**Product:** a small hydraulic floor jack on wheels, for lifting one corner of a car.

**Who it is for**
- Car owners who change wheels and do light repairs at home, a few lifts a month.
- Sold through chain stores, 100,000 a year.

**Why**
- The jack supplied with a car is slow and has to be set exactly in place. Workshop jacks are too heavy and too long to keep in a boot.

**What it must do**
- Lift 17.8 kN (the 2 ton class) through its whole travel.
- Go under a lifting point 150 mm above the floor and raise it to at least 300 mm.
- Keep the lifting face within 3° of level.
- Roll, and turn on the spot, by hand. The lifting face turns to suit the car.
- Hold the load with no hand on the jack, and lower it under the user's control.
- Return to its lowest position by itself when empty.

**Effort**
- At most 400 N at the middle of the grip, at the rated load.
- Full lift in 50 strokes or fewer.

**Safety**
- The pump must lift the rated load but refuse more than 125% of it. Refusing must not drop the load.

**Size and mass**
- At most 550 mm long and 220 mm wide without loose parts.
- No loose part longer than 400 mm.
- At most 11 kg complete, with something to carry it by.

**Environment**
- Damp garages, concrete floors, dirt and little care.
- May lie on its side in a boot without leaking oil.

**Cost**
- Shelf price about €45, so factory cost must be €18 or less.
- Repairers should find standard metric fasteners and seals in it.

The designer's answer:

**What the load does to a short jack**

The lifting point must rise from below 150 mm to above 300 mm, on a frame short enough for a boot. A pivoted arm does this. At 166 mm long, swinging from 14° below level to 55.3° above, it raises the saddle by 166 × (sin 14° + sin 55.3°) = 177 mm, from 133 to 310 mm. A 120 mm arm through the same angle gains only 128 mm, less than the 150 mm needed.

As it rises, the saddle first moves about 5 mm forward and then back, from 47 to 113 mm behind the front axle overall. The casters stand at 338 mm, so the load always lies between the wheels. The front wheels see most with the arm level, 7.8 kN each. The casters see most with it up, 3.1 kN each.

**Pushing the arm from below its pivot**

The ram pushes a crosshead 54 mm below the arm's pivot. With the arm down, the load acts 161 mm from the pivot and the ram 50.7 mm from it, so the ram needs 17.8 × 161 / 50.7 = 56.6 kN. This is the worst point; at the top it needs 44 kN.

The crosshead's arc covers about 20 mm of height. A fixed cylinder would need a link between ram and arm. A 60 mm link that shares the rise equally tips 10° and pushes the ram sideways with about 10 kN. Instead the whole power unit rocks about 4° on a rear shaft, and the ram stays in line with its load.

**Keeping the saddle level**

A saddle hung freely on the arm's nose pin would tip over, because the load stands more than 60 mm above that pin. Two flat links, 20 × 5 mm, make a parallelogram with the arm, the frame and the saddle bracket. If the load sits 10 mm behind the saddle's centre, it is 13 mm from the pin. The links then carry 17.8 × 13 / 23.7 = 9.8 kN together.

**Bore, plunger and a lever that fits the boot**

A 35 mm bore has 962 mm² and needs 590 bar. A 30 mm bore would need 800 bar.

The loose-part limit sets the lever: an 18 × 2 mm tube about 390 mm long with its grip. It puts the hand 346 mm from the socket's pivot, and the plunger acts 33 mm from it. An 8 mm plunger takes 2.97 kN, so the hand gives 2970 × 33 / 346 = 283 N before friction. With friction I estimate 350 N, or 385 N if the pivots run dry. A lever 30 mm shorter would take about 420 N dry.

Effort and stroke count pull against each other. The plunger gives 1.21 ml in its 24 mm stroke. A lift to 331 mm would take 66.8 ml, which makes 55 to 56 strokes. An 8.5 mm plunger would need 49, but about 435 N with dry pivots. I keep the effort, so the lift ends at 310 mm: the ram moves 60 mm, and 60 × 0.962 / 1.21 makes 48 strokes if each is full. At the rated load the 3 ml in the pump chamber shrink by about 3%, which costs 0.09 ml a stroke: 57.7 / 1.12 makes about 52. The crosshead's later move saves some, so they must be counted.

**Holding, refusing and lowering**

The outlet ball, the release ball and the ram's seal trap the oil. The overload ball taps the pump chamber, ahead of the outlet ball, so opening it can't drop the load. Its spring presses 139 N on a 1.6 mm throat: 139 / 2.01 mm² = 690 bar, or 117% of the rated pressure.

At full height the ram's seal uncovers a 1 mm port and further oil returns to the reservoir. The tank nut is a solid stop 10.5 mm later; standing that far out, it guides the ram better at full height. Backing off the release screw, which the lever's notched end turns, lowers the car. The filler plug is solid, so the jack may lie any way up; the air over the oil expands as the ram goes out.

**Frame and pivots**

A cast frame would be heavy. Two pressed S355 plates, 4 mm thick, with flanges and raised fields for stiffness, do the work. The arm's pivot puts 29 kN into each. On 4 mm of plate alone that is 29,000 / (15.8 × 4) = 460 MPa, more than S355 stands. A welded 5 mm collar brings it to about 205 MPa.

The arm is a 3.5 mm channel, closed below by a welded floor. It turns on a hardened tube, greased and without bushes, because of the cost target. Arm shaft and rear shaft are 42CrMo4. The front axle bends under 7.8 kN × 14 mm = 109 Nm, which is 680 MPa in its 11.8 mm section, so it is bolt steel hardened to 38 HRC.

Each caster turns on 18 loose balls between a pressed race cup and a flat disc, which is cheaper than a bought bearing.

**Processes at 100,000 a year**

- **Sheet pieces** (plates, arm, brackets, links, socket, forks, cover): press dies, with arc welding where needed. They want one thickness each and bends with an inside radius of about a thickness.
- **Base, tank nut and wheels:** sand castings, machined where they fit. The base needs draft and straight passages that a drill can reach.
- **Pins, studs, rivets and front axle:** cold headed. This suits plain stepped shapes.
- **Shafts, cylinder and ram:** turned, with sliding faces ground or honed and lead-ins for the seals.
- **Carry handle, grip and filler plug:** moulded.

**Bought parts**

Nuts, washers, DIN 6799 clips, balls, O-rings, the polyurethane U-cup and spring pins are standard metric sizes. The screw plugs are bought too. The overload valve's plug and screw share an M12 × 1.5 thread, because an M12 × 1 plug is not a common size.

**Order of assembly**

1. Weld and coat the frame sides, arm and saddle bracket.
2. Coin the valve seats and fit balls, spring, screws and plugs to the base.
3. Put the ram into the cylinder from the rear, screw the cylinder in, add the reservoir and tighten the tank nut.
4. Fit plunger, rocker and socket; bleed, fill with 90 ml and plug with the ram in.
5. Join arm, saddle bracket and power unit, then close the two plates over them.
6. Add wheels, cover, carry handle and casters, and hook on the return springs from below.
7. Take out the overload valve's plug, set the valve under load, refit the plug and test.

**Check against the brief**

- **17.8 kN through the lift:** to be tested. Small local set is possible in the saddle bracket and race cups; the stresses there have to be worked out first, and thicker sheet or larger balls drawn if they are too high.
- **Under 150 mm:** met. The saddle is at 133 mm and the folded carry handle just over 140 mm.
- **At least 300 mm:** met, 310 mm.
- **Level within 3°:** met. The play of all pins and shafts adds up to 0.65 mm at worst, which over 23.7 mm gives about 1.6°. 3° would take 1.24 mm, so the hole positions must keep within the other 0.59 mm.
- **Steering and turning saddle:** met; casters and saddle turn fully.
- **Holding and lowering:** holding is to be tested; controlled lowering is missed. Nothing limits the lowering speed except how far the user opens the screw. A flow regulator ahead of the release ball must do so, and be tested loaded and empty. A plain throat won't do, because up to 590 bar drives the oil under load and only about 1 bar when empty. The regulator's throat and spring, and the room for it in the base, have to be worked out.
- **Return when empty:** to be tested. Springs and arm weight give an estimated 195 N at the ram, against 70 to 160 N of seal drag. Springs with four more coils would give 160 N, which doesn't beat the highest drag.
- **400 N:** to be tested. The estimate is 350 N greased and 385 N with dry pivots.
- **50 strokes:** met empty, 48 by calculation; missed at the rated load, about 52. The crosshead's move must save the difference, and the strokes must be counted at the rated load.
- **Refusing more than 125%:** met only over about the first 90 mm of the lift, 117% by calculation with the arm down, to be set and tested on each jack. Missed higher up: the valve senses pressure, and at full height 690 bar gives the ram 66.4 kN, which lifts 66.4 × 38 / 94.5 = 26.7 kN, 150% of the rating. The crosshead must sit further forward on the arm, with a longer ram and a shorter arm floor, so that the ram loses leverage as the load does; how far has to be worked out, with the ram still clear of the pivot tube.
- **550 × 220 mm:** met. It is 477 mm long lowered and under 490 mm raised, and 196 mm wide with the casters turned out.
- **Loose parts to 400 mm:** met, about 390 mm.
- **11 kg:** met, 9.77 kg.
- **No leak on its side:** to be tested.
- **Damp, dirt and little care:** missed. The ram, pump plunger and return springs are bare steel and need a coating against rust; the tank nut needs a wiper for the ram, and the room for it has to be worked out.
- **Standard fasteners and seals:** met for nuts, clips, screw plugs, O-rings and the ram's seal; not shown for the two backup rings, whose stock sizes have to be confirmed; missed for the two tank seals, the filler plug and the copper washer under the cylinder, which are made for this jack. Would a repair kit do for these?
- **€18:** not costed; pieces, coating and assembly have to be priced before release. Plain pivots, loose caster balls, pressed sheet and sand castings serve it.

Also open: the ram is guided over only 41 mm at full lift, 1.6 times its diameter, and has no wiper against dirt. The side load that friction at the crosshead puts on this guide has to be worked out. The springs and caster forks hang to 9 mm above the floor, so the jack wants a flat one. Does the buyer agree to that? If not, they must be raised.

The model that follows has neither the moved crosshead nor the flow regulator, nor the wiper and the coatings, and can't be released without them.

design.py (build123d, millimetres) builds the pieces and their assembly, and ends with product, the parts list, where each made piece names the folder of its shop programs. Its other words: bodies: what moves as one, the first standing still; joins: how the copies of a body hold; joints: a tree, each at 0 in the pose drawn; stops: copies that meet at the end of a range; loops: pins that close a linkage; springs: their two ends; order: each copy with the way it comes from, and how far; show: about six seconds of the product at work; beside: lies by the product; carries: the load of its use; yearly: how many are made in a year; spec: the ratings, loads, sizes and flows of such a product; unit: two parts of one bought reducer or screw. Part 1 of 2:

FILE: design.py
"""Hydraulic trolley jack, 2 ton."""
from functools import cache
from math import atan2, cos, degrees, dist, radians, sin, sqrt, tan

from build123d import *


def step(point, length, angle):
    """The point that lies a length further on, at an angle from +x."""
    return point[0] + length * cos(radians(angle)), point[1] + length * sin(radians(angle))


def swung(point, angle, origin=(0, 0)):
    """A point of a piece that stands at origin, turned by an angle."""
    return step(step(origin, point[0], angle), point[1], angle + 90)


# Outlines are corners (x, y) or (x, y, radius); round pieces are corners (r, z).
# Frame: side views as (x, z), with the front axle at x = 0
RATED, PRESSURE = 17800, 590  # N on the saddle; bar that lift it from the lowest place
WHEEL_D = 64
AXLE, PIVOT, REAR, STUD = (0, WHEEL_D / 2), (205, 109), (415, 48), (180.5, 78.5)
INSIDE, PLATE_T, PLATE_R = 35, 4, 3.5
OUTSIDE, PLATE_BEND = INSIDE + PLATE_T, PLATE_R + PLATE_T
SILL_Z, SILL_W, FLANGE_W = 17, 8, 16  # the sill turns in, the top flange out
SILL_TAPER, SILL_LIP = (110, 150), 3  # it narrows to let the return springs pass
FLANGE_AT, FLANGE_SLOPE, FLANGE_L = (15.5, 82.5), 14.5, 184
DECK_AT, DECK_SLOPE = (296, 117.5), 8  # the top edge under the cover
NOSE_X, TAIL_X, SILL_END = -13, 437, 417
SILL_TOP, NOSE_Z = SILL_Z + PLATE_BEND, 22
PLATE = [(NOSE_X, NOSE_Z, 9), (2, NOSE_Z), (2, SILL_Z - 1), (SILL_END, SILL_Z - 1), (SILL_END, SILL_TOP + 2), (TAIL_X, 27, 18),
         (*step(DECK_AT, (TAIL_X - DECK_AT[0]) / cos(radians(DECK_SLOPE)), -DECK_SLOPE), 28), (*step(DECK_AT, -84, -DECK_SLOPE), 40),
         (*swung((FLANGE_L + 3, -1.5), FLANGE_SLOPE, FLANGE_AT), 1),  # a relief where the flange ends
         *[swung(p, FLANGE_SLOPE, FLANGE_AT) for p in ((FLANGE_L + 3, -PLATE_BEND - 0.5), (FLANGE_L, -PLATE_BEND - 0.5), (FLANGE_L, 1), (0, 1), (0, -PLATE_BEND))],
         (NOSE_X, 69, 10)]
PANEL = [(18, 44, 8.5), (279, 44, 18), (279, 87, 16), (236, 92, 20), (219, 79, 20), (199, 77, 12), (181, 61, 16), (161, 79, 14)]
FIELD = [(43, 28, 16), (291, 28, 10), (291, 103, 8), (230, 110, 8), (222, 90, 15), (188, 90, 15), (181, 106.5, 8), (43, 71.5, 14)]  # raised round the panel
PAD, PAD_H = [(302, 26, 6), (377, 26, 6), (377, 89, 12), (302, 99, 16)], 1.5
RIBS = [[(x - 9, 57, 6), (x + 9, 57, 6), (x + 9, top, 8), (x - 9, top, 8)] for x, top in ((324, 89), (355, 85))]
EMBOSSES = [(FIELD, 0, PAD_H), (PANEL, PAD_H, -3), (PAD, 0, PAD_H), *[(rib, PAD_H, 1.5) for rib in RIBS]]  # outline, from which level, how high
EMBOSS_SLOPE, EMBOSS_R = 28, 3
COLLAR_D, COLLAR_T = 30, 5
SPACER = INSIDE - COLLAR_T  # the nuts clamp each side on the pivot tube and on the rear shaft's shoulders
SHAFT_D, REAR_D, SHAFT_THREAD = 16, 20, 12  # journals; the rear shaft's body
SHAFT_END, ARM_TIP, REAR_TIP = OUTSIDE - 0.5, 51, 54.5  # from the middle
AXLE_D, AXLE_THREAD, AXLE_TIP, AXLE_SPACER_D = 12, 8, 66.5, 15  # a tube over the axle sets the frame's width
BUSH_D, BUSH_L, WHEEL_WASHER = 16, 16, (18, 8.4, 1.5)
PLAY, GREASED, FIT = 0.2, 0.1, 0.06  # off a pin or shaft; off a ground pivot; off the ram

# Cover, about the top edge of the plates
COVER_T, COVER_X, COVER_GAP, SKIRT_H = 0.6, (-67, 36.5), 0.4, 14
ROD_Z, ROD_D, ROD_END_D, ROD_TIP = -7.5, 8, 6, 43
DIMPLES, DIMPLE_D, DIMPLE_H, DIMPLE_HOLE = [(-49, -8.5), (24.5, -8.5)], 3.5, 0.6, 4  # they catch 0.2 deep, so that the thin skirts spring over them by hand
CROWN_X, CROWN, CROWN_H = -16, (80, 58, 5), 2  # length, width and corner radius of its flat top
ROD = swung((0, ROD_Z), -DECK_SLOPE, DECK_AT)
COVER_SLIDE = 9
SKIRT = [(COVER_X[0], -SKIRT_H, 8), (COVER_SLIDE - 3.2, -SKIRT_H, 1), (COVER_SLIDE - 3.2, ROD_Z - 3.2, 1), (-3.2, ROD_Z - 3.2, 3),
         (-3.2, ROD_Z + 3.2, 3), (COVER_SLIDE + 3.2, ROD_Z + 3.2, 1), (COVER_SLIDE + 3.2, -SKIRT_H, 1), (COVER_X[1], -SKIRT_H, 1)]
PLATE_HOLES = [(AXLE, AXLE_D), (PIVOT, SHAFT_D), (REAR, SHAFT_D), (STUD, 10), (ROD, ROD_END_D), (swung(DIMPLES[1], -DECK_SLOPE, DECK_AT), DIMPLE_HOLE)]
PLATE_SLOTS = [((405, 84), 14, 7, 0),  # middle, length, width, slope; the cover's front dimples slide in the second
               (swung(step(DIMPLES[0], -COVER_SLIDE / 2, 0), -DECK_SLOPE, DECK_AT), COVER_SLIDE + DIMPLE_HOLE, DIMPLE_HOLE, -DECK_SLOPE)]

# Casters, about the stem
CASTER_X, CASTER_Y, CASTER_SWIVEL, TRAIL = 338, 72, 14, 7
SHELF_Z, SHELF_T, SHELF_R, SHELF_EDGE, SHELF_ROOT = 55.5, 3, 25, 7, 28.5
SHELF_L = CASTER_Y - OUTSIDE - PAD_H
SHELF_SIDE = [(SHELF_L, 5), (SHELF_L, -26), (SHELF_L - 7, -26), (SHELF_L - 10, -20, 3), (-5, -10, 30), (-30, -10), (-30, 5)]
RACE_R, RACE_H, BALL_D, BALLS = 14.5, 1.5, 5, 18  # the ball race under the ring
DISC_D, DISC_T, RACE_T, SWIVEL_PLAY = 38, 2.5, 1, 0.6
RACE_Z = SHELF_Z - SHELF_T - RACE_T
DISC_Z = RACE_Z + RACE_H - 0.09 - BALL_D - DISC_T  # the balls run on the flanks of the groove
CASTER_D, CASTER_W, CASTER_BORE = 38, 19, 10
FORK_T, FORK_HALF, FORK_TOP, STEM_D, STEM_THREAD = 3, 13.5, (-15, 15), 12, 8
NECK_AF, NECK_L, NECK_R = 8, 2.6, 1  # a square neck in the bracket holds the stem while its nut is turned
CASTER_WASHER = (15, 8.4, 1.6)
FORK_AXLE = (TRAIL, CASTER_D / 2 - DISC_Z)
FORK_LEG = [(FORK_TOP[0], -9, 4), (-9, FORK_AXLE[1] - 10, 9), (18, FORK_AXLE[1] - 10, 9), (18, -20, 10), (FORK_TOP[1], -9, 4)]

# Lift arm, about its pivot, with the nose toward -x
ARM_L, ARM_DROP, LIFT, OVERRUN = 166, 14, 88, 18.7  # the bypass ends the lift by OVERRUN short of the ram's stop
ARM_T, ARM_HALF, ARM_TOP, ARM_X = 3.5, 18, 15, (-178, 17.5)  # the channel's bends run on beside the tail, and close the pivot's eye
CRANK, CROSSHEAD_D = (3.5, -54), 18
DOUBLER_W, DOUBLER_L, DOUBLER_T = 30, 54, 3  # spreads the ram's thrust into the wall
BELLY_AT, BELLY_SLOPE, BELLY_L, BELLY_T = (ARM_X[0], -11), 19, 172, 3
ARM_WALL = [(*BELLY_AT, 2), (*step(BELLY_AT, 212, -BELLY_SLOPE), 18), (28, -8, 8), (ARM_X[1], ARM_TOP - 2 * ARM_T)]
TAIL_ROOT, TAIL_W, TAIL_R, TAIL_Z = 10.5, 14, 3, 5  # the tail is bent down between two round-ended slots
TUBE_D, ARM_BOSS_D, ARM_BOSS_L = 22, 31, SPACER - ARM_HALF - 0.5
PIN_D, LINK_PIN_D, LINK_W, LINK_T = 12, 10, 20, 5
HOOK, HOOK_D, SPUR_W, SPUR_SLOPE = (-7, -53.5), 5, 15, 45  # from the stud: a spur under each link takes a return spring
NOSE = step(PIVOT, -ARM_L, ARM_DROP)
LOW_PIN = (STUD[0] - PIVOT[0], STUD[1] - PIVOT[1])  # from the nose pin: a parallelogram

# Saddle bracket, about the nose pin
HEAD_T, HEAD_HALF, HEAD_TOP, HEAD_X = 3, 21.5, 45.5, (-16, 22)
HEAD_WALL = [(HEAD_X[0], 0, 20), (-43, -41, 10.5), (-18, -41, 10.5), (HEAD_X[1], -6, 15)]
APRON_H = 27
WEB_H = 18  # behind the apron
LINK_Y = HEAD_HALF + 0.4
SADDLE_X = sum(HEAD_X) / 2
CUP_D, CUP_H, CUP_T, CUP_R = 54, 13, 2.5, 5
SADDLE_D, SADDLE_H, LUG_H, LUG_W, LUGS, SADDLE_TURN = 46.5, 13, 3.5, 18, 4, 58

# Power unit, about the rear shaft with the ram toward -x
EYE = swung(CRANK, ARM_DROP, PIVOT)
EYE_UP = swung(CRANK, ARM_DROP - LIFT, PIVOT)
REACH, STROKE = dist(EYE, REAR), dist(EYE_UP, REAR) - dist(EYE, REAR)
WORKING_STROKE = dist(swung(CRANK, ARM_DROP - LIFT + OVERRUN, PIVOT), REAR) - REACH
TILT = degrees(atan2(EYE[1] - REAR[1], REAR[0] - EYE[0]))
BORE, RAM_D, RAM_TIP_D, PISTON_L, CYLINDER_THREAD, FINE = 35, 25, 22, 17, 42, 1.5
TANK_D, TANK_WALL, SEAL_T, SQUEEZE = 60, 2, 2, 0.4
FLOOR, SEAT, FACE, BASE_D = 69.5, 82.5, 85.5, 65  # ahead of the shaft: cylinder floor, tank seat, front face
NUT_AT = FLOOR + PISTON_L + STROKE  # the face that stops the piston
NUT_THREAD_L, NUT_SPIGOT, GUIDE_L, NUT_AF = 13, 5, 14, 41
NUT_MOUTH = FINE - NUT_THREAD_L  # the nut's first pitch is bored out, and passes over the end of the cylinder's thread
WASHER_D, WASHER_BORE, WASHER_T, RECESS = 40, 35.5, 1, 2  # the washer lies in a close recess, shut in by the cylinder's spigot
CYLINDER_L = NUT_AT - FLOOR - WASHER_T  # the nut is tightened onto its end, which sets the squeeze of the tank seals
TANK_L = NUT_AT - NUT_THREAD_L + NUT_SPIGOT - SEAT - 2 * (SEAL_T - SQUEEZE)
FILLER_AT, FILLER_D = 10, 8  # reached from behind the cover
PUMP_X, PUMP_D, PUMP_PIN_Z, PUMP_PIN_D, PUMP_STROKE = -19, 8, 46, 8, 24
PUMP_FOOT, LEAD_IN = -20, 0.6  # the boss under the pump bore; a side, at 30 degrees, where an O-ring goes in
EAR_AT, EAR_SIZE, EAR_FOOT = (-33, -34), (12.5, 7), -40  # two ears under the valve block take the return springs
VALVE_X, VALVE_Y, VALVE_DECK, TOWER_Z, STOCK, DRAFT = -35.5, 23, 13.5, 36, 2, 2
BLOCK_HALF, BLOCK_TOP, BLOCK_FOOT, BLOCK_END, FLANGE_BACK = 33, 16, -15, VALVE_X + 10.5, -61
BOSS_R, BOSS_HALF, NECK_HALF, CAST_R = 16, SPACER - 1, 13, 2
LUG, ROCKER_L, ROCKER_LEAN = (-50, 25), 24, 5  # it swings to both sides of upright, which spares the plunger
LOW_Z, HIGH_Z, RETURN_Z, SUCTION_Z = -8, 2, 10.5, -25.4
# Stepped valve bores: diameter and depth of each step, from the top
CHECK_BORE, RELEASE_BORE, RELIEF_BORE = [(9, 14.5), (6.5, 25), (3.5, 39)], [(11, 10.5), (6.8, 28), (3.5, 33)], [(10.5, 30), (9, 36), (1.6, 43)]
INLET_BALL, OUTLET_BALL, RELEASE_BALL, RELIEF_BALL = 5.5, 8, 6, 2.5
BEDDED = 0.1  # the two seats that hold the load are cut so deep to their balls' radius
PLUG_THREAD, PLUG_L, RELEASE_THREAD, GALLERY_THREAD, GALLERY_L, GALLERY_TAP = 10, 8, 8, 6, 6, 8
RELIEF_THREAD, RELIEF_PLUG_L, RELIEF_WASHER = 12, 12, (16, 12.2, 1.5)  # its core lets a slim drill holder down to the throat
# Passages: start, direction, diameter, depth; the first three are plugged
GALLERIES = [((2 - FLOOR, 0, LOW_Z), (1, 0, 0), 5, FLOOR - 2 + PUMP_X),  # pump to check balls
             ((VALVE_X, BLOCK_HALF, LOW_Z), (0, -1, 0), 5, BLOCK_HALF - 1),  # on to the overload valve
             ((VALVE_X, -BLOCK_HALF, HIGH_Z), (0, 1, 0), 5, BLOCK_HALF - 1),  # ram pressure to the release valve
             ((2 - FLOOR, 0, HIGH_Z), (1, 0, 0), 4, FLOOR + VALVE_X - 3),  # outlet ball to ram
             ((-SEAT, 0, SUCTION_Z), (1, 0, 0), 5, SEAT + VALVE_X + 2),  # reservoir to inlet ball
             *[((-SEAT, y, RETURN_Z), (1, 0, 0), 4, SEAT + VALVE_X - 1) for y in (-VALVE_Y, VALVE_Y)]]  # returns
RELIEF_SPRING = dict(wire=1.6, outer=8.2, active_coils=6, free_length=19.6, fitted_length=16, ends="closed")  # 139 N on the 1.6 seat: opens at 690 bar

# Lever socket, about the rocker's top pin
FULCRUM = step(LUG, ROCKER_L, 90 + ROCKER_LEAN)
SOCKET_PIN = swung((PUMP_X - FULCRUM[0], PUMP_PIN_Z - FULCRUM[1]), -TILT)
SOCKET_T, SOCKET_HALF, SOCKET_FLAT, SOCKET_Z, SOCKET_X = 3, 12.5, 3, 11, (15, 80)  # flats between its bends
SOCKET_R = SOCKET_HALF - SOCKET_FLAT / 2 - SOCKET_T
WING_X, SEAM, NOTCH, BAYONET = 60, 0.7, (8.5, 5), (4.5, 25)  # the notch ends in a cross slot: width, and degrees to each side
CHEEK_TOP = SOCKET_Z + SOCKET_FLAT / 2
CHEEK = [(-10, CHEEK_TOP, 3), (-10, -10, 6), (WING_X - 7, -14, 10), (WING_X - 4, SOCKET_Z - SOCKET_FLAT / 2, 2)]
STOP_W, STOP_H, STOP_X = 18, 16.5, SOCKET_X[0] - 1 - 2 * SOCKET_T
STOP_ANGLE = 63  # socket against rocker at the top of the stroke
EAR = [(12, CHEEK_TOP), (12, CHEEK_TOP + 4), (6, CHEEK_TOP + 4, 2), (1, CHEEK_TOP)]  # the stop is welded between the ears, as the seam is; the beads are left off
ROCKER_T, ROCKER_HALF, ROCKER_BACK, ROCKER_Z = 2, 9, 11, (13, 36)
ROCKER_WALL = [(ROCKER_Z[0], 7), (-7.5, 7, 7), (-7.5, -7.5, 7),  # along it, and toward its back; the stop lands on its slanted top
               (ROCKER_L + (STOP_X - 7.5 * cos(radians(STOP_ANGLE))) / sin(radians(STOP_ANGLE)), -7.5, 7),
               (ROCKER_Z[1], ((ROCKER_Z[1] - ROCKER_L) * sin(radians(STOP_ANGLE)) - STOP_X) / cos(radians(STOP_ANGLE)))]
ROCKER_HOLES = [((0, 0), PUMP_PIN_D), ((ROCKER_L, 0), PUMP_PIN_D)]

# Carry handle, about the arm shaft with its legs along +x
HANDLE_ANGLE, HANDLE_L, HANDLE_T, BAR_H = 52, 68, 11, 15.5
HANDLE_Y, EYE_D, EYE_W, EYE_BORE, EYE_WEB, EYE_RECESS = OUTSIDE + 0.3, 31, 7, 18.5, 2.5, 22.5
HANDLE_SWING = [-28, 54]  # from the cover's top to the end of the flange
LEG_Y, LEG_W, LEG_TAPER, FINGERS, FINGER_PITCH = HANDLE_Y + 1, 5.7, 1, 4, 15  # the legs stand wider, to pass outside the cover

# Lever, from its notched end along +x
LEVER_D, LEVER_WALL, LEVER_BEND, LEVER_R, LEVER_TIP, LEVER_SHANK = 18, 2, 13, 120, 66, 293
LEVER_NOTCH = (12, 5)
LEVER_PIN_X, LEVER_PIN = 61.5, [(0, 0), (2, 0), (2, 3, 0.5), (0, 3)]  # locks in the socket's notch and keeps the bend upward
LEVER_AT, LEVER_TURN = (-27.5, -103), -12.8
GRIP_L, GRIP_D, GRIP_COLLAR, GRIP_RIBS, GRIP_RIB_END = 96, 21, (23.5, 7), 28, 71

# Return springs, from the links' spurs along the reservoir to the base; with the arm down they pull 77 N each, 162 N at the ram
SPRING_Y, HOOK_SEAT = LINK_Y + LINK_T / 2, 0.6  # a hook's wire lies so far off the middle of its eye
SPRING_EYES = swung(HOOK, ARM_DROP, STUD), swung(EAR_AT, -TILT, REAR)
SPRING_SLOPE = degrees(atan2(SPRING_EYES[1][1] - SPRING_EYES[0][1], SPRING_EYES[1][0] - SPRING_EYES[0][0]))
SPRING_ENDS = step(SPRING_EYES[0], HOOK_SEAT, SPRING_SLOPE), step(SPRING_EYES[1], -HOOK_SEAT, SPRING_SLOPE)
RETURN_SPRING = dict(wire=2, outer=14, active_coils=60, free_length=144, ends="hooks", fitted_length=round(dist(*SPRING_ENDS), 1))
CLIPS = {6: (12, 0.7), 8: (16, 1), 10: (20, 1.2)}  # DIN 6799: groove -> outside, thickness


def outline(corners):
    with BuildSketch() as sketch:
        Polygon(*[c[:2] for c in corners], align=None)
        for x, y, radius in [c for c in corners if len(c) == 3]:
            fillet(sketch.vertices().sort_by_distance((x, y, 0))[0], radius)
    return sketch.sketch


def turned(corners):
    with BuildPart() as part:
        with BuildSketch(Plane.XZ):
            add(outline(corners))
        revolve(axis=Axis.Z)
    return part.part


def mirrored(half):
    """A round piece that is alike at both ends, from its corners above z = 0."""
    return [(r, -z, *radius) for r, z, *radius in half[::-1]] + half


def ring(outside, bore, length):
    with BuildPart() as part:
        with BuildSketch():
            Circle(outside / 2)
            Circle(bore / 2, mode=Mode.SUBTRACT)
        extrude(amount=length)
    return part.part


def drilled(at, along, d, depth, point=0.3):
    """The room that a drill leaves."""
    return Plane(at, z_dir=along) * turned([(0, 0), (d / 2, 0), (d / 2, depth), (0, depth + point * d)])


def channel(half, top, t, ends, wall, holes):
    """An upturned U along x, bent at a radius of t; wall: the corners below the bend, from front to rear."""
    with BuildPart() as part:
        with BuildSketch(Plane.YZ):
            with Locations((0, top - 100)):
                RectangleRounded(2 * half, 200, 2 * t)
                RectangleRounded(2 * (half - t), 200 - 2 * t, t, mode=Mode.SUBTRACT)
        extrude(amount=200, both=True)
        with BuildSketch(Plane.XZ):
            add(outline([(ends[0], top + 1), *wall, (ends[1], top + 1)]))
            for at, d in holes:
                with Locations(at):
                    Circle(d / 2, mode=Mode.SUBTRACT)
        extrude(amount=half + 1, both=True, mode=Mode.INTERSECT)
    return part.part


def turned_down(x, top, t, radius, width, foot):
    """A tab that leaves a top face at x toward +x and bends down to the height foot."""
    with BuildPart() as part:
        with BuildSketch(Plane.XZ):
            add(outline([(x, top), (x, top - t), (x + 1 + radius, top - t, radius), (x + 1 + radius, foot),
                         (x + 1 + radius + t, foot), (x + 1 + radius + t, top, radius + t)]))
        extrude(amount=width / 2, both=True)
    return part.part


# ---- Frame
@cache
def plate_form(skin):
    """All that lies inboard of a side plate's inner face (skin 0) or outer face (skin PLATE_T)."""
    shift, taper = (PLATE_T / 2 - skin) * tan(radians(EMBOSS_SLOPE / 2)), 90 - EMBOSS_SLOPE
    with BuildPart() as part:
        with BuildSketch(Plane.YZ.offset(NOSE_X - 15)):
            add(outline([(SILL_Z + PLATE_T - skin, -30), (150, -30), (150, skin), (SILL_Z + PLATE_T - skin, skin, PLATE_R + skin)]))
        extrude(amount=TAIL_X - NOSE_X + 30)
        with BuildSketch(Plane(FLANGE_AT, x_dir=step((0, 0), 1, FLANGE_SLOPE + 90), z_dir=step((0, 0), 1, FLANGE_SLOPE)).offset(-30)):
            add(outline([(-10, -5), (20, -5), (20, 25), (-skin, 25), (-skin, skin, PLATE_R + PLATE_T - skin), (-10, skin)]))
        extrude(amount=30 + FLANGE_L + 0.1 + 2.8 * skin / PLATE_T)
        for corners, level, height in EMBOSSES:
            with BuildSketch(Plane.XY.offset(skin + level)):
                offset(outline(corners), shift if height < 0 else -shift)
            extrude(amount=height, taper=taper, mode=Mode.SUBTRACT if height < 0 else Mode.ADD)
            rims = part.edges(Select.LAST).group_by(Axis.Z)
            fillet(rims[-1], EMBOSS_R + skin)
            fillet([e for e in part.edges() if any((e @ 0.5 - low @ 0.5).length < 0.01 for low in rims[0])], EMBOSS_R + PLATE_T - skin)
    return part.part

@cache
def make_left_plate():
    end = step(FLANGE_AT, FLANGE_L, FLANGE_SLOPE)[0]
    with BuildPart() as part:
        add(plate_form(PLATE_T))
        add(plate_form(0), mode=Mode.SUBTRACT)
        with BuildSketch():
            add(outline(PLATE))
            for at, d in PLATE_HOLES:
                with Locations(at):
                    Circle(d / 2, mode=Mode.SUBTRACT)
            for at, length, width, slope in PLATE_SLOTS:
                with Locations(at):
                    SlotOverall(length, width, slope, mode=Mode.SUBTRACT)
        extrude(amount=30, both=True, mode=Mode.INTERSECT)
        with BuildSketch(Plane.XZ):  # the widths of sill and flange; the flange runs out ahead of the handle
            add(outline([(NOSE_X - 1, -SILL_W), (SILL_TAPER[0], -SILL_W), (SILL_TAPER[1], -SILL_LIP), (TAIL_X + 1, -SILL_LIP),
                         (TAIL_X + 1, 7), (end + 1, 7), (end - 22, FLANGE_W, 20), (NOSE_X - 1, FLANGE_W)]))
        extrude(amount=150, both=True, mode=Mode.INTERSECT)
    return part.part


def make_right_plate():
    return mirror(make_left_plate(), Plane.XY)


def make_collar():
    return ring(COLLAR_D, SHAFT_D, COLLAR_T)


STUD_FOOT, STUD_CLIP_Y = INSIDE + PAD_H, LINK_Y - 0.3
STUD_SHOULDER, STUD_TIP = STUD_FOOT - LINK_Y - LINK_T - 0.3, STUD_FOOT - ARM_HALF - 0.8

LINK_STUD = [(0, -PLATE_T - 0.5), (4.95, -PLATE_T - 0.5, 0.5), (4.95, 0), (10, 0, 0.5), (10, STUD_SHOULDER, 2), ((LINK_PIN_D - PLAY) / 2, STUD_SHOULDER),
             ((LINK_PIN_D - PLAY) / 2, STUD_TIP, 0.5), (0, STUD_TIP)]
STUD_GROOVE = (8, STUD_FOOT - STUD_CLIP_Y, STUD_FOOT - STUD_CLIP_Y + 1.05)


def make_link_stud():
    """A clip keeps the link against the stud's shoulder."""
    return grooved(LINK_STUD, STUD_GROOVE)


def thread_end(d, start, tip, relief):
    """The corners of a threaded end beyond a shoulder, with a relief (diameter, width) and a chamfer."""
    return [(relief[0] / 2, start), (relief[0] / 2, start + relief[1]), (d / 2, start + relief[1]), (d / 2, tip - d / 10), (0.4 * d, tip), (0, tip)]


SHAFT_RELIEF, AXLE_END = (9.6, 3), OUTSIDE + BUSH_L - 1.5
JOURNAL = [((SHAFT_D - PLAY) / 2, SHAFT_END - 0.5), ((SHAFT_D - PLAY) / 2 - 0.5, SHAFT_END)]


def make_arm_shaft():
    return turned(mirrored([*JOURNAL, *thread_end(SHAFT_THREAD, SHAFT_END, ARM_TIP, SHAFT_RELIEF)]))


def make_rear_shaft():
    return turned(mirrored([((REAR_D - GREASED) / 2, SPACER), (JOURNAL[0][0], SPACER), *JOURNAL, *thread_end(SHAFT_THREAD, SHAFT_END, REAR_TIP, SHAFT_RELIEF)]))


def axle_section(thread_d=AXLE_THREAD):
    """One diameter from wheel to wheel, with no step where it is bent."""
    r = (AXLE_D - PLAY) / 2
    return mirrored([(r, AXLE_END - 1), (3.6, AXLE_END), (3.6, AXLE_END + 1.25), (thread_d / 2, AXLE_END + 1.3), (thread_d / 2, AXLE_TIP - (thread_d - 6.4) / 2), (3.2, AXLE_TIP), (0, AXLE_TIP)])


def make_front_axle():
    return turned(axle_section())


def make_axle_spacer():
    return ring(AXLE_SPACER_D, AXLE_D, 2 * INSIDE)


WHEEL_BUSH = [(AXLE_D / 2, 0), ((BUSH_D - PLAY) / 2, 0), ((BUSH_D - PLAY) / 2, BUSH_L), (AXLE_D / 2, BUSH_L)]


def make_wheel_bush():
    return turned(WHEEL_BUSH)


HUB_D, HUB_L, TREAD = 24, BUSH_L - 0.6, (4, 19.5)


def wheel_section(stock=0):
    """From the inner end of the hub outward; stock: on the faces that are turned."""
    r, (z0, z1) = WHEEL_D / 2, TREAD
    return [(HUB_D / 2 + stock, -stock), (HUB_D / 2 + stock * 1.2, z0), (HUB_D / 2 + 2, z0), (HUB_D / 2 + 2.5, z0 + 5, 2), (r - 4.5, z0 + 5, 2), (r - 3.5, z0), (r + stock, z0),
            (r + stock, z1), (r - 3.5, z1), (r - 4.5, HUB_L - 1, 2), (11, HUB_L - 1), (10 - stock, HUB_L + stock)]


def make_front_wheel():
    with BuildPart() as part:
        add(turned([(BUSH_D / 2, 0), *wheel_section(), (BUSH_D / 2, HUB_L)]))
        chamfer(part.edges().filter_by(GeomType.CIRCLE).group_by(SortBy.RADIUS)[-1], 0.5)
    return part.part


ANCHOR_ROD = mirrored([(ROD_D / 2, INSIDE - 0.2, 0.3), ((ROD_END_D - PLAY) / 2, INSIDE - 0.2), ((ROD_END_D - PLAY) / 2, ROD_TIP, 0.8), (0, ROD_TIP)])


def grooved(corners, *grooves):
    """A pin with grooves (diameter, from, to)."""
    with BuildPart() as part:
        add(turned(corners))
        for d, z0, z1 in grooves:
            add(Pos(0, 0, z0) * ring(50, d, z1 - z0), mode=Mode.SUBTRACT)
    return part.part


def make_anchor_rod():
    """The cover hooks under its ends."""
    return turned(ANCHOR_ROD)


def make_cover():
    top, half = COVER_GAP + COVER_T, OUTSIDE + COVER_GAP + COVER_T
    with BuildPart() as part:
        add(channel(half, top, COVER_T, COVER_X, SKIRT, []))
        for sink, mode in ((0, Mode.ADD), (COVER_T, Mode.SUBTRACT)):
            with BuildSketch(Plane.XY.offset(top - sink)):
                with Locations((CROWN_X, 0)):
                    RectangleRounded(CROWN[0] + 2 * CROWN_H, CROWN[1] + 2 * CROWN_H, CROWN[2] + CROWN_H)
            extrude(amount=CROWN_H, taper=45, mode=mode)
            with Locations(*[Plane((x, side * (half - COVER_T + sink), z), z_dir=(0, -side, 0)) for x, z in DIMPLES for side in (-1, 1)]):
                Cone(DIMPLE_D / 2 + DIMPLE_H, DIMPLE_D / 2, DIMPLE_H, align=(Align.CENTER, Align.CENTER, Align.MIN), mode=mode)
    return part.part


# ---- Casters
def race_ridge(depth):
    """The raised ring that the balls run under, at a depth below the bracket's top."""
    foot = 4.5 - depth * tan(radians(12))
    return [(RACE_R - foot, -depth), (RACE_R - foot + 3.3, RACE_H - depth), (RACE_R + foot - 3.3, RACE_H - depth), (RACE_R + foot, -depth)]


@cache
def shelf_form(skin):
    """All that lies under a caster bracket's lower face (skin 0) or upper face (skin SHELF_T); the top is z = 0."""
    inset, flare = SHELF_T - skin, degrees(atan2(SHELF_ROOT - SHELF_R, SHELF_L))
    radius = SHELF_R - inset + inset * tan(radians(DRAFT))
    side = step((0, 0), radius, -flare)
    root = step(side, SHELF_L + 15, 90 - flare)
    with BuildPart() as part:
        with BuildSketch(Plane.XY.offset(-inset)):
            with BuildLine():
                Polyline(side, root, (-root[0], root[1]), (-side[0], side[1]))
                ThreePointArc((-side[0], side[1]), (0, -radius), side)
            make_face()
        extrude(amount=35, dir=(0, 0, -1))
        draft(part.faces().filter_by(Axis.Z, reverse=True), Plane.XY.offset(-inset), DRAFT)
        fillet(part.edges().group_by(Axis.Z)[-1].sort_by(Axis.Y)[:-1], SHELF_EDGE - inset)
        add(turned(race_ridge(inset)))
    return part.part


def make_caster_bracket():
    with BuildPart() as part:
        add(shelf_form(SHELF_T))
        add(shelf_form(0), mode=Mode.SUBTRACT)
        with BuildSketch(Plane.YZ):
            add(outline(SHELF_SIDE))
        extrude(amount=40, both=True, mode=Mode.INTERSECT)
        with BuildSketch():
            RectangleRounded(NECK_AF + PLAY, NECK_AF + PLAY, NECK_R)
        extrude(amount=-SHELF_T, mode=Mode.SUBTRACT)
    return part.part


def make_race_cup():
    bore, upper, lower = STEM_D / 2, race_ridge(SHELF_T), race_ridge(SHELF_T + RACE_T)
    return turned([(bore, -SHELF_T), *upper, (upper[-1][0], -SHELF_T - RACE_T), *lower[::-1], (bore, -SHELF_T - RACE_T)])


def make_race_disc():
    return ring(DISC_D, STEM_D, DISC_T)


RIVET_TAIL_D = 6.5


def make_caster_fork():
    with BuildPart() as part:
        add(channel(FORK_HALF, 0, FORK_T, FORK_TOP, FORK_LEG, [(FORK_AXLE, RIVET_TAIL_D)]))
        Hole(STEM_D / 2)
        add(drilled((FORK_AXLE[0], 0, FORK_AXLE[1]), (0, 1, 0), CASTER_BORE, 20), mode=Mode.SUBTRACT)
    return part.part


CROWN_DROP = 2


def make_caster_wheel():
    r, half = CASTER_D / 2, CASTER_W / 2
    with BuildPart() as part:
        with BuildSketch(Plane.XZ):
            with BuildLine():
                Polyline((r - CROWN_DROP, -half), (CASTER_BORE / 2, -half), (CASTER_BORE / 2, half), (r - CROWN_DROP, half))
                ThreePointArc((r - CROWN_DROP, half), (r, 0), (r - CROWN_DROP, -half))
            make_face()
        revolve(axis=Axis.Z)
    return part.part


def rivet(head_d, head_h, d, shoulder, tail_d, grip, tail):
    """A shoulder rivet, with its head below z = 0; tail: its corners beyond the grip."""
    return [(0, -head_h), (head_d / 2, -head_h, 0.8), (head_d / 2, 0), ((d - PLAY) / 2, 0), ((d - PLAY) / 2, shoulder),
            (tail_d / 2 - 0.05, shoulder), (tail_d / 2 - 0.05, grip), *[(r, grip + z, *radius) for r, z, *radius in tail]]


RIVET_GAP = 0.5  # shoulder and tail clamp one leg; the head stands clear of the other, so that setting can't pinch the wheel
CASTER_RIVET = (13, 1.5, CASTER_BORE, 2 * FORK_HALF + RIVET_GAP - FORK_T, RIVET_TAIL_D, 2 * FORK_HALF + RIVET_GAP)


def make_caster_rivet():
    return turned(rivet(*CASTER_RIVET, [(5.2, 0), (5.2, 1.4, 0.9), (2.4, 1.4, 0.9), (1.8, -0.8), (0, -1.3)]))


STEM_SHOULDER, STEM_L = SHELF_Z - SHELF_T - DISC_Z + FORK_T + SWIVEL_PLAY, 28
NECK_TOP = STEM_SHOULDER + NECK_L


def stem_section(thread_d=STEM_THREAD, neck_d=7.2):
    return [(0, -2.5), (8, -2.5, 0.8), (8, 0), ((STEM_D - PLAY) / 2, 0), ((STEM_D - PLAY) / 2, STEM_SHOULDER), (neck_d / 2, STEM_SHOULDER), (neck_d / 2, NECK_TOP - 0.01), (3.6, NECK_TOP),
            (3.6, NECK_TOP + 1.25), (thread_d / 2, NECK_TOP + 1.3), (thread_d / 2, STEM_L - (thread_d - 6.4) / 2), (3.2, STEM_L), (0, STEM_L)]


def make_caster_stem():
    with BuildPart() as part:
        add(turned(stem_section()))
        with BuildSketch(Plane.XY.offset(STEM_SHOULDER)):
            RectangleRounded(NECK_AF, NECK_AF, NECK_R)
        extrude(amount=NECK_L)
    return part.part


# ---- Arm, links and saddle
def make_lift_arm():
    with BuildPart() as part:
        add(channel(ARM_HALF, ARM_TOP, ARM_T, ARM_X, ARM_WALL, [((-ARM_L, 0), PIN_D), (CRANK, CROSSHEAD_D), ((0, 0), TUBE_D)]))
        with BuildSketch(Plane.XY.offset(ARM_TOP)):
            with Locations((TAIL_ROOT, 0)):
                Rectangle(ARM_X[1], TAIL_W + 2 * ARM_T, align=(Align.MIN, Align.CENTER))
                with GridLocations(1, TAIL_W + ARM_T, 1, 2):
                    Circle(ARM_T / 2)
        extrude(amount=-ARM_T, mode=Mode.SUBTRACT)
        add(turned_down(TAIL_ROOT - 1, ARM_TOP, ARM_T, TAIL_R, TAIL_W, TAIL_Z))
    return part.part


BELLY_W = 2 * (ARM_HALF - ARM_T) - 0.2


def make_arm_floor():
    with BuildPart() as part:
        with BuildSketch():
            RectangleRounded(BELLY_L, BELLY_W, 1.5, align=(Align.MIN, Align.CENTER))
        extrude(amount=BELLY_T)
    return part.part


def make_pivot_tube():
    """Stands still between the collars; the arm turns on it."""
    return turned(mirrored([((TUBE_D - GREASED) / 2, SPACER), (SHAFT_D / 2, SPACER)]))


def make_arm_boss():
    return ring(ARM_BOSS_D, TUBE_D, ARM_BOSS_L)


def make_ear_doubler():
    with BuildPart() as part:
        with BuildSketch():
            with Locations(((DOUBLER_W - DOUBLER_L) / 2, 0)):
                SlotOverall(DOUBLER_L, DOUBLER_W)
            Circle(CROSSHEAD_D / 2, mode=Mode.SUBTRACT)
        extrude(amount=DOUBLER_T)
    return part.part


CROSSHEAD = mirrored([((CROSSHEAD_D - PLAY) / 2, ARM_HALF - 0.5), ((CROSSHEAD_D - PLAY) / 2 - 0.3, ARM_HALF), (0, ARM_HALF)])
ROLL_PIN_D, ROLL_PIN_AT, KEEPER_GROOVE = 4, 10.2, 4.5  # the pin stands in the ram's nose, and lies free in a round groove of the crosshead


def make_crosshead():
    with BuildPart() as part:
        add(turned(CROSSHEAD))
        Torus(ROLL_PIN_AT, KEEPER_GROOVE / 2, mode=Mode.SUBTRACT)
    return part.part


def link_outline():
    """About the stud, with the front eye toward -x."""
    r, tip, lean = LINK_W / 2 - 0.01, SPUR_W / 2, 180 - SPUR_SLOPE
    rear, front = (swung((-tip, s * tip), lean, HOOK) for s in (-1, 1))
    root = [step(p, (-LINK_W / 2 - p[1]) / sin(radians(lean)), lean) for p in (front, rear)]
    return [(-ARM_L - LINK_W / 2, LINK_W / 2, r), (-ARM_L - LINK_W / 2, -LINK_W / 2, r), (*root[0], 10), (*front, tip - 0.01), (*rear, tip - 0.01), (*root[1], 4),
            (LINK_W / 2, -LINK_W / 2, r), (LINK_W / 2, LINK_W / 2, r)]


LINK_HOLES = [((-ARM_L, 0), LINK_PIN_D), ((0, 0), LINK_PIN_D), (HOOK, HOOK_D)]


def make_link():
    with BuildPart() as part:
        with BuildSketch():
            add(outline(link_outline()))
            for at, d in LINK_HOLES:
                with Locations(at):
                    Circle(d / 2, mode=Mode.SUBTRACT)
        extrude(amount=LINK_T)
    return part.part


HEAD_HOLES, SADDLE_BORE, SADDLE_TAIL_D = [((0, 0), PIN_D), (LOW_PIN, LINK_PIN_D)], 10, 8


def make_saddle_bracket():
    with BuildPart() as part:
        add(channel(HEAD_HALF, HEAD_TOP, HEAD_T, HEAD_X, HEAD_WALL, HEAD_HOLES))
        with Locations((SADDLE_X, 0)):
            Hole(SADDLE_TAIL_D / 2)
    return part.part


APRON_W = 2 * (HEAD_HALF - HEAD_T) - 0.2


def bracket_web(height):
    """Boxes one end of the saddle bracket, and props its top."""
    with BuildPart() as part:
        with BuildSketch():
            RectangleRounded(height, APRON_W, HEAD_T)
        extrude(amount=HEAD_T)
    return part.part


def make_apron():
    return bracket_web(APRON_H)


def make_rear_web():
    return bracket_web(WEB_H)


def cup_section(d, height, bore):
    r, t = d / 2, CUP_T
    return [(bore / 2, 0), (r, 0, CUP_R + t), (r, height), (r - t, height), (r - t, t, CUP_R), (bore / 2, t)]


def make_saddle_cup():
    return turned(cup_section(CUP_D, CUP_H, SADDLE_TAIL_D))


def make_saddle():
    rim, top = SADDLE_H, SADDLE_H + LUG_H
    with BuildPart() as part:
        add(turned(cup_section(SADDLE_D, top, SADDLE_BORE)))
        with BuildPart(mode=Mode.INTERSECT):
            Cylinder(SADDLE_D, rim, align=(Align.CENTER, Align.CENTER, Align.MIN))
            for k in range(LUGS // 2):
                with BuildSketch(Plane.XZ.rotated((0, 0, k * 360 / LUGS))):
                    add(outline([(-LUG_W / 2 - 1, rim), (LUG_W / 2 + 1, rim), (LUG_W / 2 - 1, top, 2.5), (1 - LUG_W / 2, top, 2.5)]))
                extrude(amount=SADDLE_D, both=True)
    return part.part


SADDLE_RIVET = (16, 2, SADDLE_BORE, CUP_T + 0.3, SADDLE_TAIL_D, 2 * CUP_T + HEAD_T + 0.3)


def make_saddle_rivet():
    return turned(rivet(*SADDLE_RIVET, [(6, 0), (6, 2.5, 1.5), (0, 2.5)]))


def clevis_pin(d, head_d, head_h, grip, groove):
    """Corners and groove of a headed pin for a DIN 6799 clip."""
    r, z0, z1 = (d - PLAY) / 2, grip + 0.3, grip + 0.35 + CLIPS[groove][1]
    return [(0, -head_h), (head_d / 2, -head_h, 0.8), (head_d / 2, 0), (r, 0), (r, z1 + 2, 0.6), (0, z1 + 2)], (groove, z0, z1)


NOSE_PIN = clevis_pin(PIN_D, 16, 2.5, 2 * HEAD_HALF, 10)
SOCKET_PINS = clevis_pin(PUMP_PIN_D, 12, 3.5, 2 * SOCKET_HALF, 6)
ROCKER_PIN = clevis_pin(PUMP_PIN_D, 10, 2.5, 2 * ROCKER_HALF, 6)  # its head passes the release tower
LINK_CLIP_Y = LINK_Y + LINK_T + 0.3
LINK_PIN = mirrored([((LINK_PIN_D - PLAY) / 2, LINK_CLIP_Y + 3, 0.6), (0, LINK_CLIP_Y + 3)])
LINK_GROOVES = [(8, z, z + 1.05) for z in (-LINK_CLIP_Y - 1.05, LINK_CLIP_Y)]


def make_nose_pin():
    return grooved(*NOSE_PIN)


def make_socket_pin():
    return grooved(*SOCKET_PINS)


def make_rocker_pin():
    return grooved(*ROCKER_PIN)


def make_link_pin():
    return grooved(LINK_PIN, *LINK_GROOVES)

# ---- Power unit
@cache
def base_casting():
    """Parted at z = 0, with stock on the front face and on the towers."""
    front = -FACE - STOCK - 1
    with BuildPart() as part:
        with Locations(((front + FLANGE_BACK) / 2, 0)):  # flange for the reservoir
            Cylinder(BASE_D / 2, FLANGE_BACK - front, rotation=(0, 90, 0))
        Cylinder(BOSS_R, 2 * BOSS_HALF, rotation=(90, 0, 0))  # boss for the rear shaft
        with BuildPart(mode=Mode.INTERSECT):
            for way in (40, -40):
                with BuildSketch():
                    add(outline([(front + 0.1, -40), (FLANGE_BACK - 0.1, -40), (FLANGE_BACK - 0.1, 40), (front + 0.1, 40)]))
                    Rectangle(40, 2 * BOSS_HALF - 0.1)
                extrude(amount=way, taper=DRAFT)
        for x0, x1, half, radius, heights in ((-72, BLOCK_END, BLOCK_HALF, 9, (BLOCK_TOP, BLOCK_FOOT)),  # valve block
                                              (-40, 0, NECK_HALF, 3, (15, -14)),  # neck
                                              (-72, VALVE_X + 9, 8, 7, (-32,))):  # keel round the suction passage
            for height in heights:
                with BuildSketch():
                    with Locations(((x0 + x1) / 2, 0)):
                        RectangleRounded(x1 - x0, 2 * half, radius)
                extrude(amount=height, taper=DRAFT)
        with BuildSketch(Plane.XY.offset(10)):  # towers for the pump, the release valve and the overload valve
            with Locations((PUMP_X, 0)):
                Circle(9.8)
            with Locations((VALVE_X, -VALVE_Y), (VALVE_X, VALVE_Y)):
                Circle(9.4)
        extrude(amount=TOWER_Z + STOCK - 10, taper=DRAFT)
        with BuildPart():  # lug for the rocker
            with BuildSketch(Plane.XZ):
                add(outline([(-68, 12), (LUG[0] + 7.2, 12), (LUG[0] + 6.8, LUG[1] + 7.5, 7), (-68, LUG[1] + 7.5)]))
            extrude(amount=8, both=True)
            with BuildSketch(Plane.XY.offset(12)):
                Rectangle(200, 13)
            extrude(amount=30, taper=DRAFT, mode=Mode.INTERSECT)
        for root in (lambda p: round(p.Z, 1) == BLOCK_FOOT and abs(p.Y) < 8,  # keel
                     lambda p: round(p.Z, 1) == BLOCK_TOP and abs(p.Y) < 7 and p.X < VALVE_X,  # lug
                     lambda p: abs(p.X - BLOCK_END) < 0.7 and abs(abs(p.Y) - NECK_HALF) < 0.6,  # neck
                     lambda p: round(dist((p.X, p.Z), (0, 0)), 1) == BOSS_R and abs(p.Y) < NECK_HALF + 0.5,  # boss
                     lambda p: abs(p.X - FLANGE_BACK) < 1 and round(p.Z, 1) in (BLOCK_TOP, BLOCK_FOOT) and abs(p.Y) > 6):  # flange
            fillet([e for e in part.edges() if all(root(e @ k) for k in (0, 0.5, 1))], CAST_R)
        with BuildSketch(Plane.XY.offset(-10)):  # boss under the pump bore
            with Locations((PUMP_X, 0)):
                Circle(9.8)
        extrude(amount=PUMP_FOOT + 10, taper=DRAFT)
        with BuildSketch(Plane.XY.offset(BLOCK_FOOT)):  # ears for the return springs
            with Locations((EAR_AT[0], -SPRING_Y), (EAR_AT[0], SPRING_Y)):
                RectangleRounded(*EAR_SIZE, 2)
        extrude(amount=EAR_FOOT - BLOCK_FOOT, taper=DRAFT)
    return part.part


RECESS_R, RELIEF_R, RELIEF_END = WASHER_D / 2 + 0.05, CYLINDER_THREAD / 2 + 0.25, FLOOR + RECESS + 3

BASE_POCKET = [(0, FLOOR - 2), (14, FLOOR - 2), (14, FLOOR), (RECESS_R, FLOOR), (RECESS_R, FLOOR + RECESS), (RELIEF_R, FLOOR + RECESS), (RELIEF_R, RELIEF_END), (CYLINDER_THREAD / 2, RELIEF_END),
               (CYLINDER_THREAD / 2, SEAT), (TANK_D / 2 + 0.15, SEAT), (TANK_D / 2 + 0.15, FACE), (40, FACE), (40, FACE + 10), (0, FACE + 10)]
VALVES = [((VALVE_X, 0, VALVE_DECK), CHECK_BORE, (PLUG_THREAD, 8.5)), ((VALVE_X, -VALVE_Y, TOWER_Z), RELEASE_BORE, (RELEASE_THREAD, 21.5)),
          ((VALVE_X, VALVE_Y, TOWER_Z), RELIEF_BORE, (RELIEF_THREAD, 21))]  # mouth, steps, thread and its depth
PUMP_BORE, SPOT_D = [(PUMP_D, 42), (PUMP_D - 0.2, TOWER_Z - LOW_Z + 3)], 15  # reamed, drilled
EAR_HOLES = [((EAR_AT[0], s * (SPRING_Y + 3.5), EAR_AT[1]), (0, -s, 0), HOOK_D, 7) for s in (-1, 1)]
SEAL_BORES = [((PUMP_X, 0, TOWER_Z), PUMP_D), (VALVES[1][0], RELEASE_BORE[0][0])]


def make_base():
    down = (0, 0, -1)
    with BuildPart() as part:
        add(base_casting())
        split(bisect_by=Plane.XY.offset(TOWER_Z), keep=Keep.BOTTOM)
        add(Rot(0, -90, 0) * turned(BASE_POCKET), mode=Mode.SUBTRACT)
        add([drilled((PUMP_X, 0, TOWER_Z), down, *s) for s in PUMP_BORE], mode=Mode.SUBTRACT)
        add(drilled((VALVE_X, 0, VALVE_DECK), (0, 0, 1), SPOT_D, 30), mode=Mode.SUBTRACT)
        for mouth, steps, thread in VALVES:
            add([drilled(mouth, down, *s) for s in steps] + [drilled(mouth, down, *thread, 0)], mode=Mode.SUBTRACT)
        for mouth, d in SEAL_BORES:
            add(drilled(mouth, down, d + 2 * LEAD_IN, 0.01, cos(radians(30))), mode=Mode.SUBTRACT)
        for y, z, ball in LOAD_SEATS:
            with Locations((VALVE_X, y, z)):
                Sphere(ball / 2, mode=Mode.SUBTRACT)
        add([drilled(*g) for g in EAR_HOLES + GALLERIES] + [drilled(*g[:2], GALLERY_THREAD, GALLERY_TAP, 0) for g in GALLERIES[:3]], mode=Mode.SUBTRACT)
        with Locations(Plane.XZ):
            Hole(REAR_D / 2)
            with Locations(LUG):
                Hole(PUMP_PIN_D / 2)
    return part.part


def seated(top, steps, k, ball):
    """The height of a ball that lies on the edge where step k of a bore opens into the step above."""
    (above, depth), throat = steps[k - 1], steps[k][0]
    return top - depth - 0.3 * (above - throat) + sqrt(ball**2 - throat**2) / 2


OUTLET_Z, INLET_Z = seated(VALVE_DECK, CHECK_BORE, 1, OUTLET_BALL) - BEDDED, seated(VALVE_DECK, CHECK_BORE, 2, INLET_BALL)
RELEASE_Z, RELIEF_Z = seated(TOWER_Z, RELEASE_BORE, 2, RELEASE_BALL) - BEDDED, seated(TOWER_Z, RELIEF_BORE, 2, RELIEF_BALL)
LOAD_SEATS = [(0, OUTLET_Z, OUTLET_BALL), (-VALVE_Y, RELEASE_Z, RELEASE_BALL)]
INLET_LIFT, OUTLET_LIFT = OUTLET_Z - INLET_Z - (OUTLET_BALL + INLET_BALL) / 2, VALVE_DECK + 1 - PLUG_L - OUTLET_Z - OUTLET_BALL / 2
CYLINDER_END, VENT_SLOT = 15, (3, 1.5)  # each threaded end, with its run-out; slots that join the rod side to the reservoir
SPIGOT_R, SPIGOT_L, MOUTH = WASHER_D / 2 - 0.05, 1.5, (0.5, 1.5)  # the ram goes in at the rear, through an unbroken lead-in
RAM_GROOVE, CUP_SEAL, BACKUP_T = (27, 3, 10.2), 5, 1.5
CUP_LIP = RAM_GROOVE[2] - BACKUP_T - CUP_SEAL
BYPASS_D = 1  # at full lift the cup's lip uncovers it, and the pump's oil returns to the reservoir
BYPASS_AT = WORKING_STROKE + CUP_LIP - WASHER_T + BYPASS_D / 2 - CYLINDER_L / 2


def make_cylinder():
    half, r, thread = CYLINDER_L / 2, BORE / 2, CYLINDER_THREAD / 2
    with BuildPart() as part:
        add(turned([(r, MOUTH[1] - half), (r + MOUTH[0], -half), (SPIGOT_R, -half), (SPIGOT_R, SPIGOT_L - half), (thread, SPIGOT_L + 1 - half),
                    (thread, half - 1), (thread - 1, half), (r, half)]))
        with Locations((0, 0, half)), PolarLocations(r, 4):
            Box(10, VENT_SLOT[0], 2 * VENT_SLOT[1], mode=Mode.SUBTRACT)
        add(drilled((thread, 0, BYPASS_AT), (-1, 0, 0), BYPASS_D, 5), mode=Mode.SUBTRACT)
    return part.part


def make_cylinder_washer():
    return ring(WASHER_D, WASHER_BORE, WASHER_T)


def make_tank_seal():
    return ring(TANK_D, TANK_D - 2 * TANK_WALL, SEAL_T)


def make_reservoir():
    with BuildPart() as part:
        add(ring(TANK_D, TANK_D - 2 * TANK_WALL, TANK_L))
        add(drilled((0, 0, FILLER_AT), (1, 0, 0), FILLER_D, TANK_D), mode=Mode.SUBTRACT)
    return part.part


NUT_SHOULDER, NUT_BODY, NUT_RELIEF, ROD_SEAL = NUT_SPIGOT - NUT_THREAD_L, 6, (48, 3), (29.3, 5.5, 8.8)
VENTS = [((*step((0, 0), 24.5, a), -NUT_THREAD_L), (0, 0, 1), 3, NUT_THREAD_L - 2) for a in (0, 120, 240)]  # one lies low however the nut comes to rest


def nut_head():
    with BuildPart() as part:
        Cylinder(TANK_D / 2, NUT_BODY, align=(Align.CENTER, Align.CENTER, Align.MIN))
        with BuildSketch(Plane.XY.offset(NUT_BODY)):
            RegularPolygon(NUT_AF / 2, 6, major_radius=False)
        extrude(amount=GUIDE_L - NUT_BODY, taper=DRAFT)
        fillet(part.faces().filter_by(Axis.Z).sort_by(Axis.Z)[1].inner_wires()[0].edges(), CAST_R)
    return part.part


def make_tank_nut():
    spigot, thread, guide = TANK_D / 2 - TANK_WALL - 0.15, CYLINDER_THREAD / 2, RAM_D / 2
    with BuildPart() as part:
        add(turned([(thread, NUT_MOUTH), (RELIEF_R, NUT_MOUTH), (RELIEF_R, -NUT_THREAD_L), (spigot, -NUT_THREAD_L), (spigot, NUT_SHOULDER),
                    (TANK_D / 2, NUT_SHOULDER), (TANK_D / 2, 0), (NUT_RELIEF[0] / 2, 0), (NUT_RELIEF[0] / 2, -NUT_RELIEF[1]), (thread, -NUT_RELIEF[1])]))
        add(nut_head())
        Hole(guide)
        add(Pos(0, 0, ROD_SEAL[1]) * ring(ROD_SEAL[0], 1, ROD_SEAL[2] - ROD_SEAL[1]), mode=Mode.SUBTRACT)
        add([drilled(*v) for v in VENTS], mode=Mode.SUBTRACT)
    return part.part


RAM_EYE, RAM_NOSE = REACH - FLOOR, 15  # the piston is guided on a land at each side of the cup
RAM_FEEDS = [((s * 15, 0, 0), (0, 0, 1), 2, RAM_GROOVE[1] + 1) for s in (-1, 1)]  # they let the oil through the rear land to the cup and the bypass
RAM = [(0, 0), (BORE / 2 - 0.5, 0), ((BORE - FIT) / 2, 0.5), ((BORE - FIT) / 2, PISTON_L),
       ((RAM_D - FIT) / 2, PISTON_L), ((RAM_D - FIT) / 2, RAM_EYE - 19.5), (RAM_TIP_D / 2, RAM_EYE - 16.5),
       (RAM_TIP_D / 2, RAM_EYE + RAM_NOSE - 2.5), (RAM_TIP_D / 2 - 2.5, RAM_EYE + RAM_NOSE), (0, RAM_EYE + RAM_NOSE)]


def make_ram():
    with BuildPart() as part:
        add(grooved(RAM, RAM_GROOVE))
        add([drilled(*f) for f in RAM_FEEDS], mode=Mode.SUBTRACT)
        with Locations(Plane((0, 0, RAM_EYE), z_dir=(0, 1, 0))):
            Hole(CROSSHEAD_D / 2)
        with Locations(Plane((0, 0, RAM_EYE + ROLL_PIN_AT), z_dir=(1, 0, 0))):
            Hole(ROLL_PIN_D / 2)
    return part.part


PLUNGER_HEAD = 12.5  # round, and as large as lets the loaded lever pass over it
PLUNGER_TIP, PLUNGER_GROOVE = -50, (5.6, -47, -43.8)


def plunger_section(stock=0):
    r, head, neck = (PUMP_D - 0.03) / 2 + stock, PLUNGER_HEAD / 2, TOWER_Z - PUMP_PIN_Z
    return [(0, PLUNGER_TIP), (r - 0.5, PLUNGER_TIP), (r, PLUNGER_TIP + 1), (r, neck), (head, neck, 0.5), (head, head, head - 0.25), (0, head)]


def make_plunger():
    with BuildPart() as part:
        add(grooved(plunger_section(), PLUNGER_GROOVE))
        with Locations(Plane.XZ):
            Hole(PUMP_PIN_D / 2)
    return part.part


def make_rocker():
    """A U with its back toward -x, about its lower pin."""
    with BuildPart() as part:
        add(channel(ROCKER_HALF, ROCKER_BACK, ROCKER_T, ROCKER_Z, ROCKER_WALL, ROCKER_HOLES), rotation=(0, -90, 0))
    return part.part
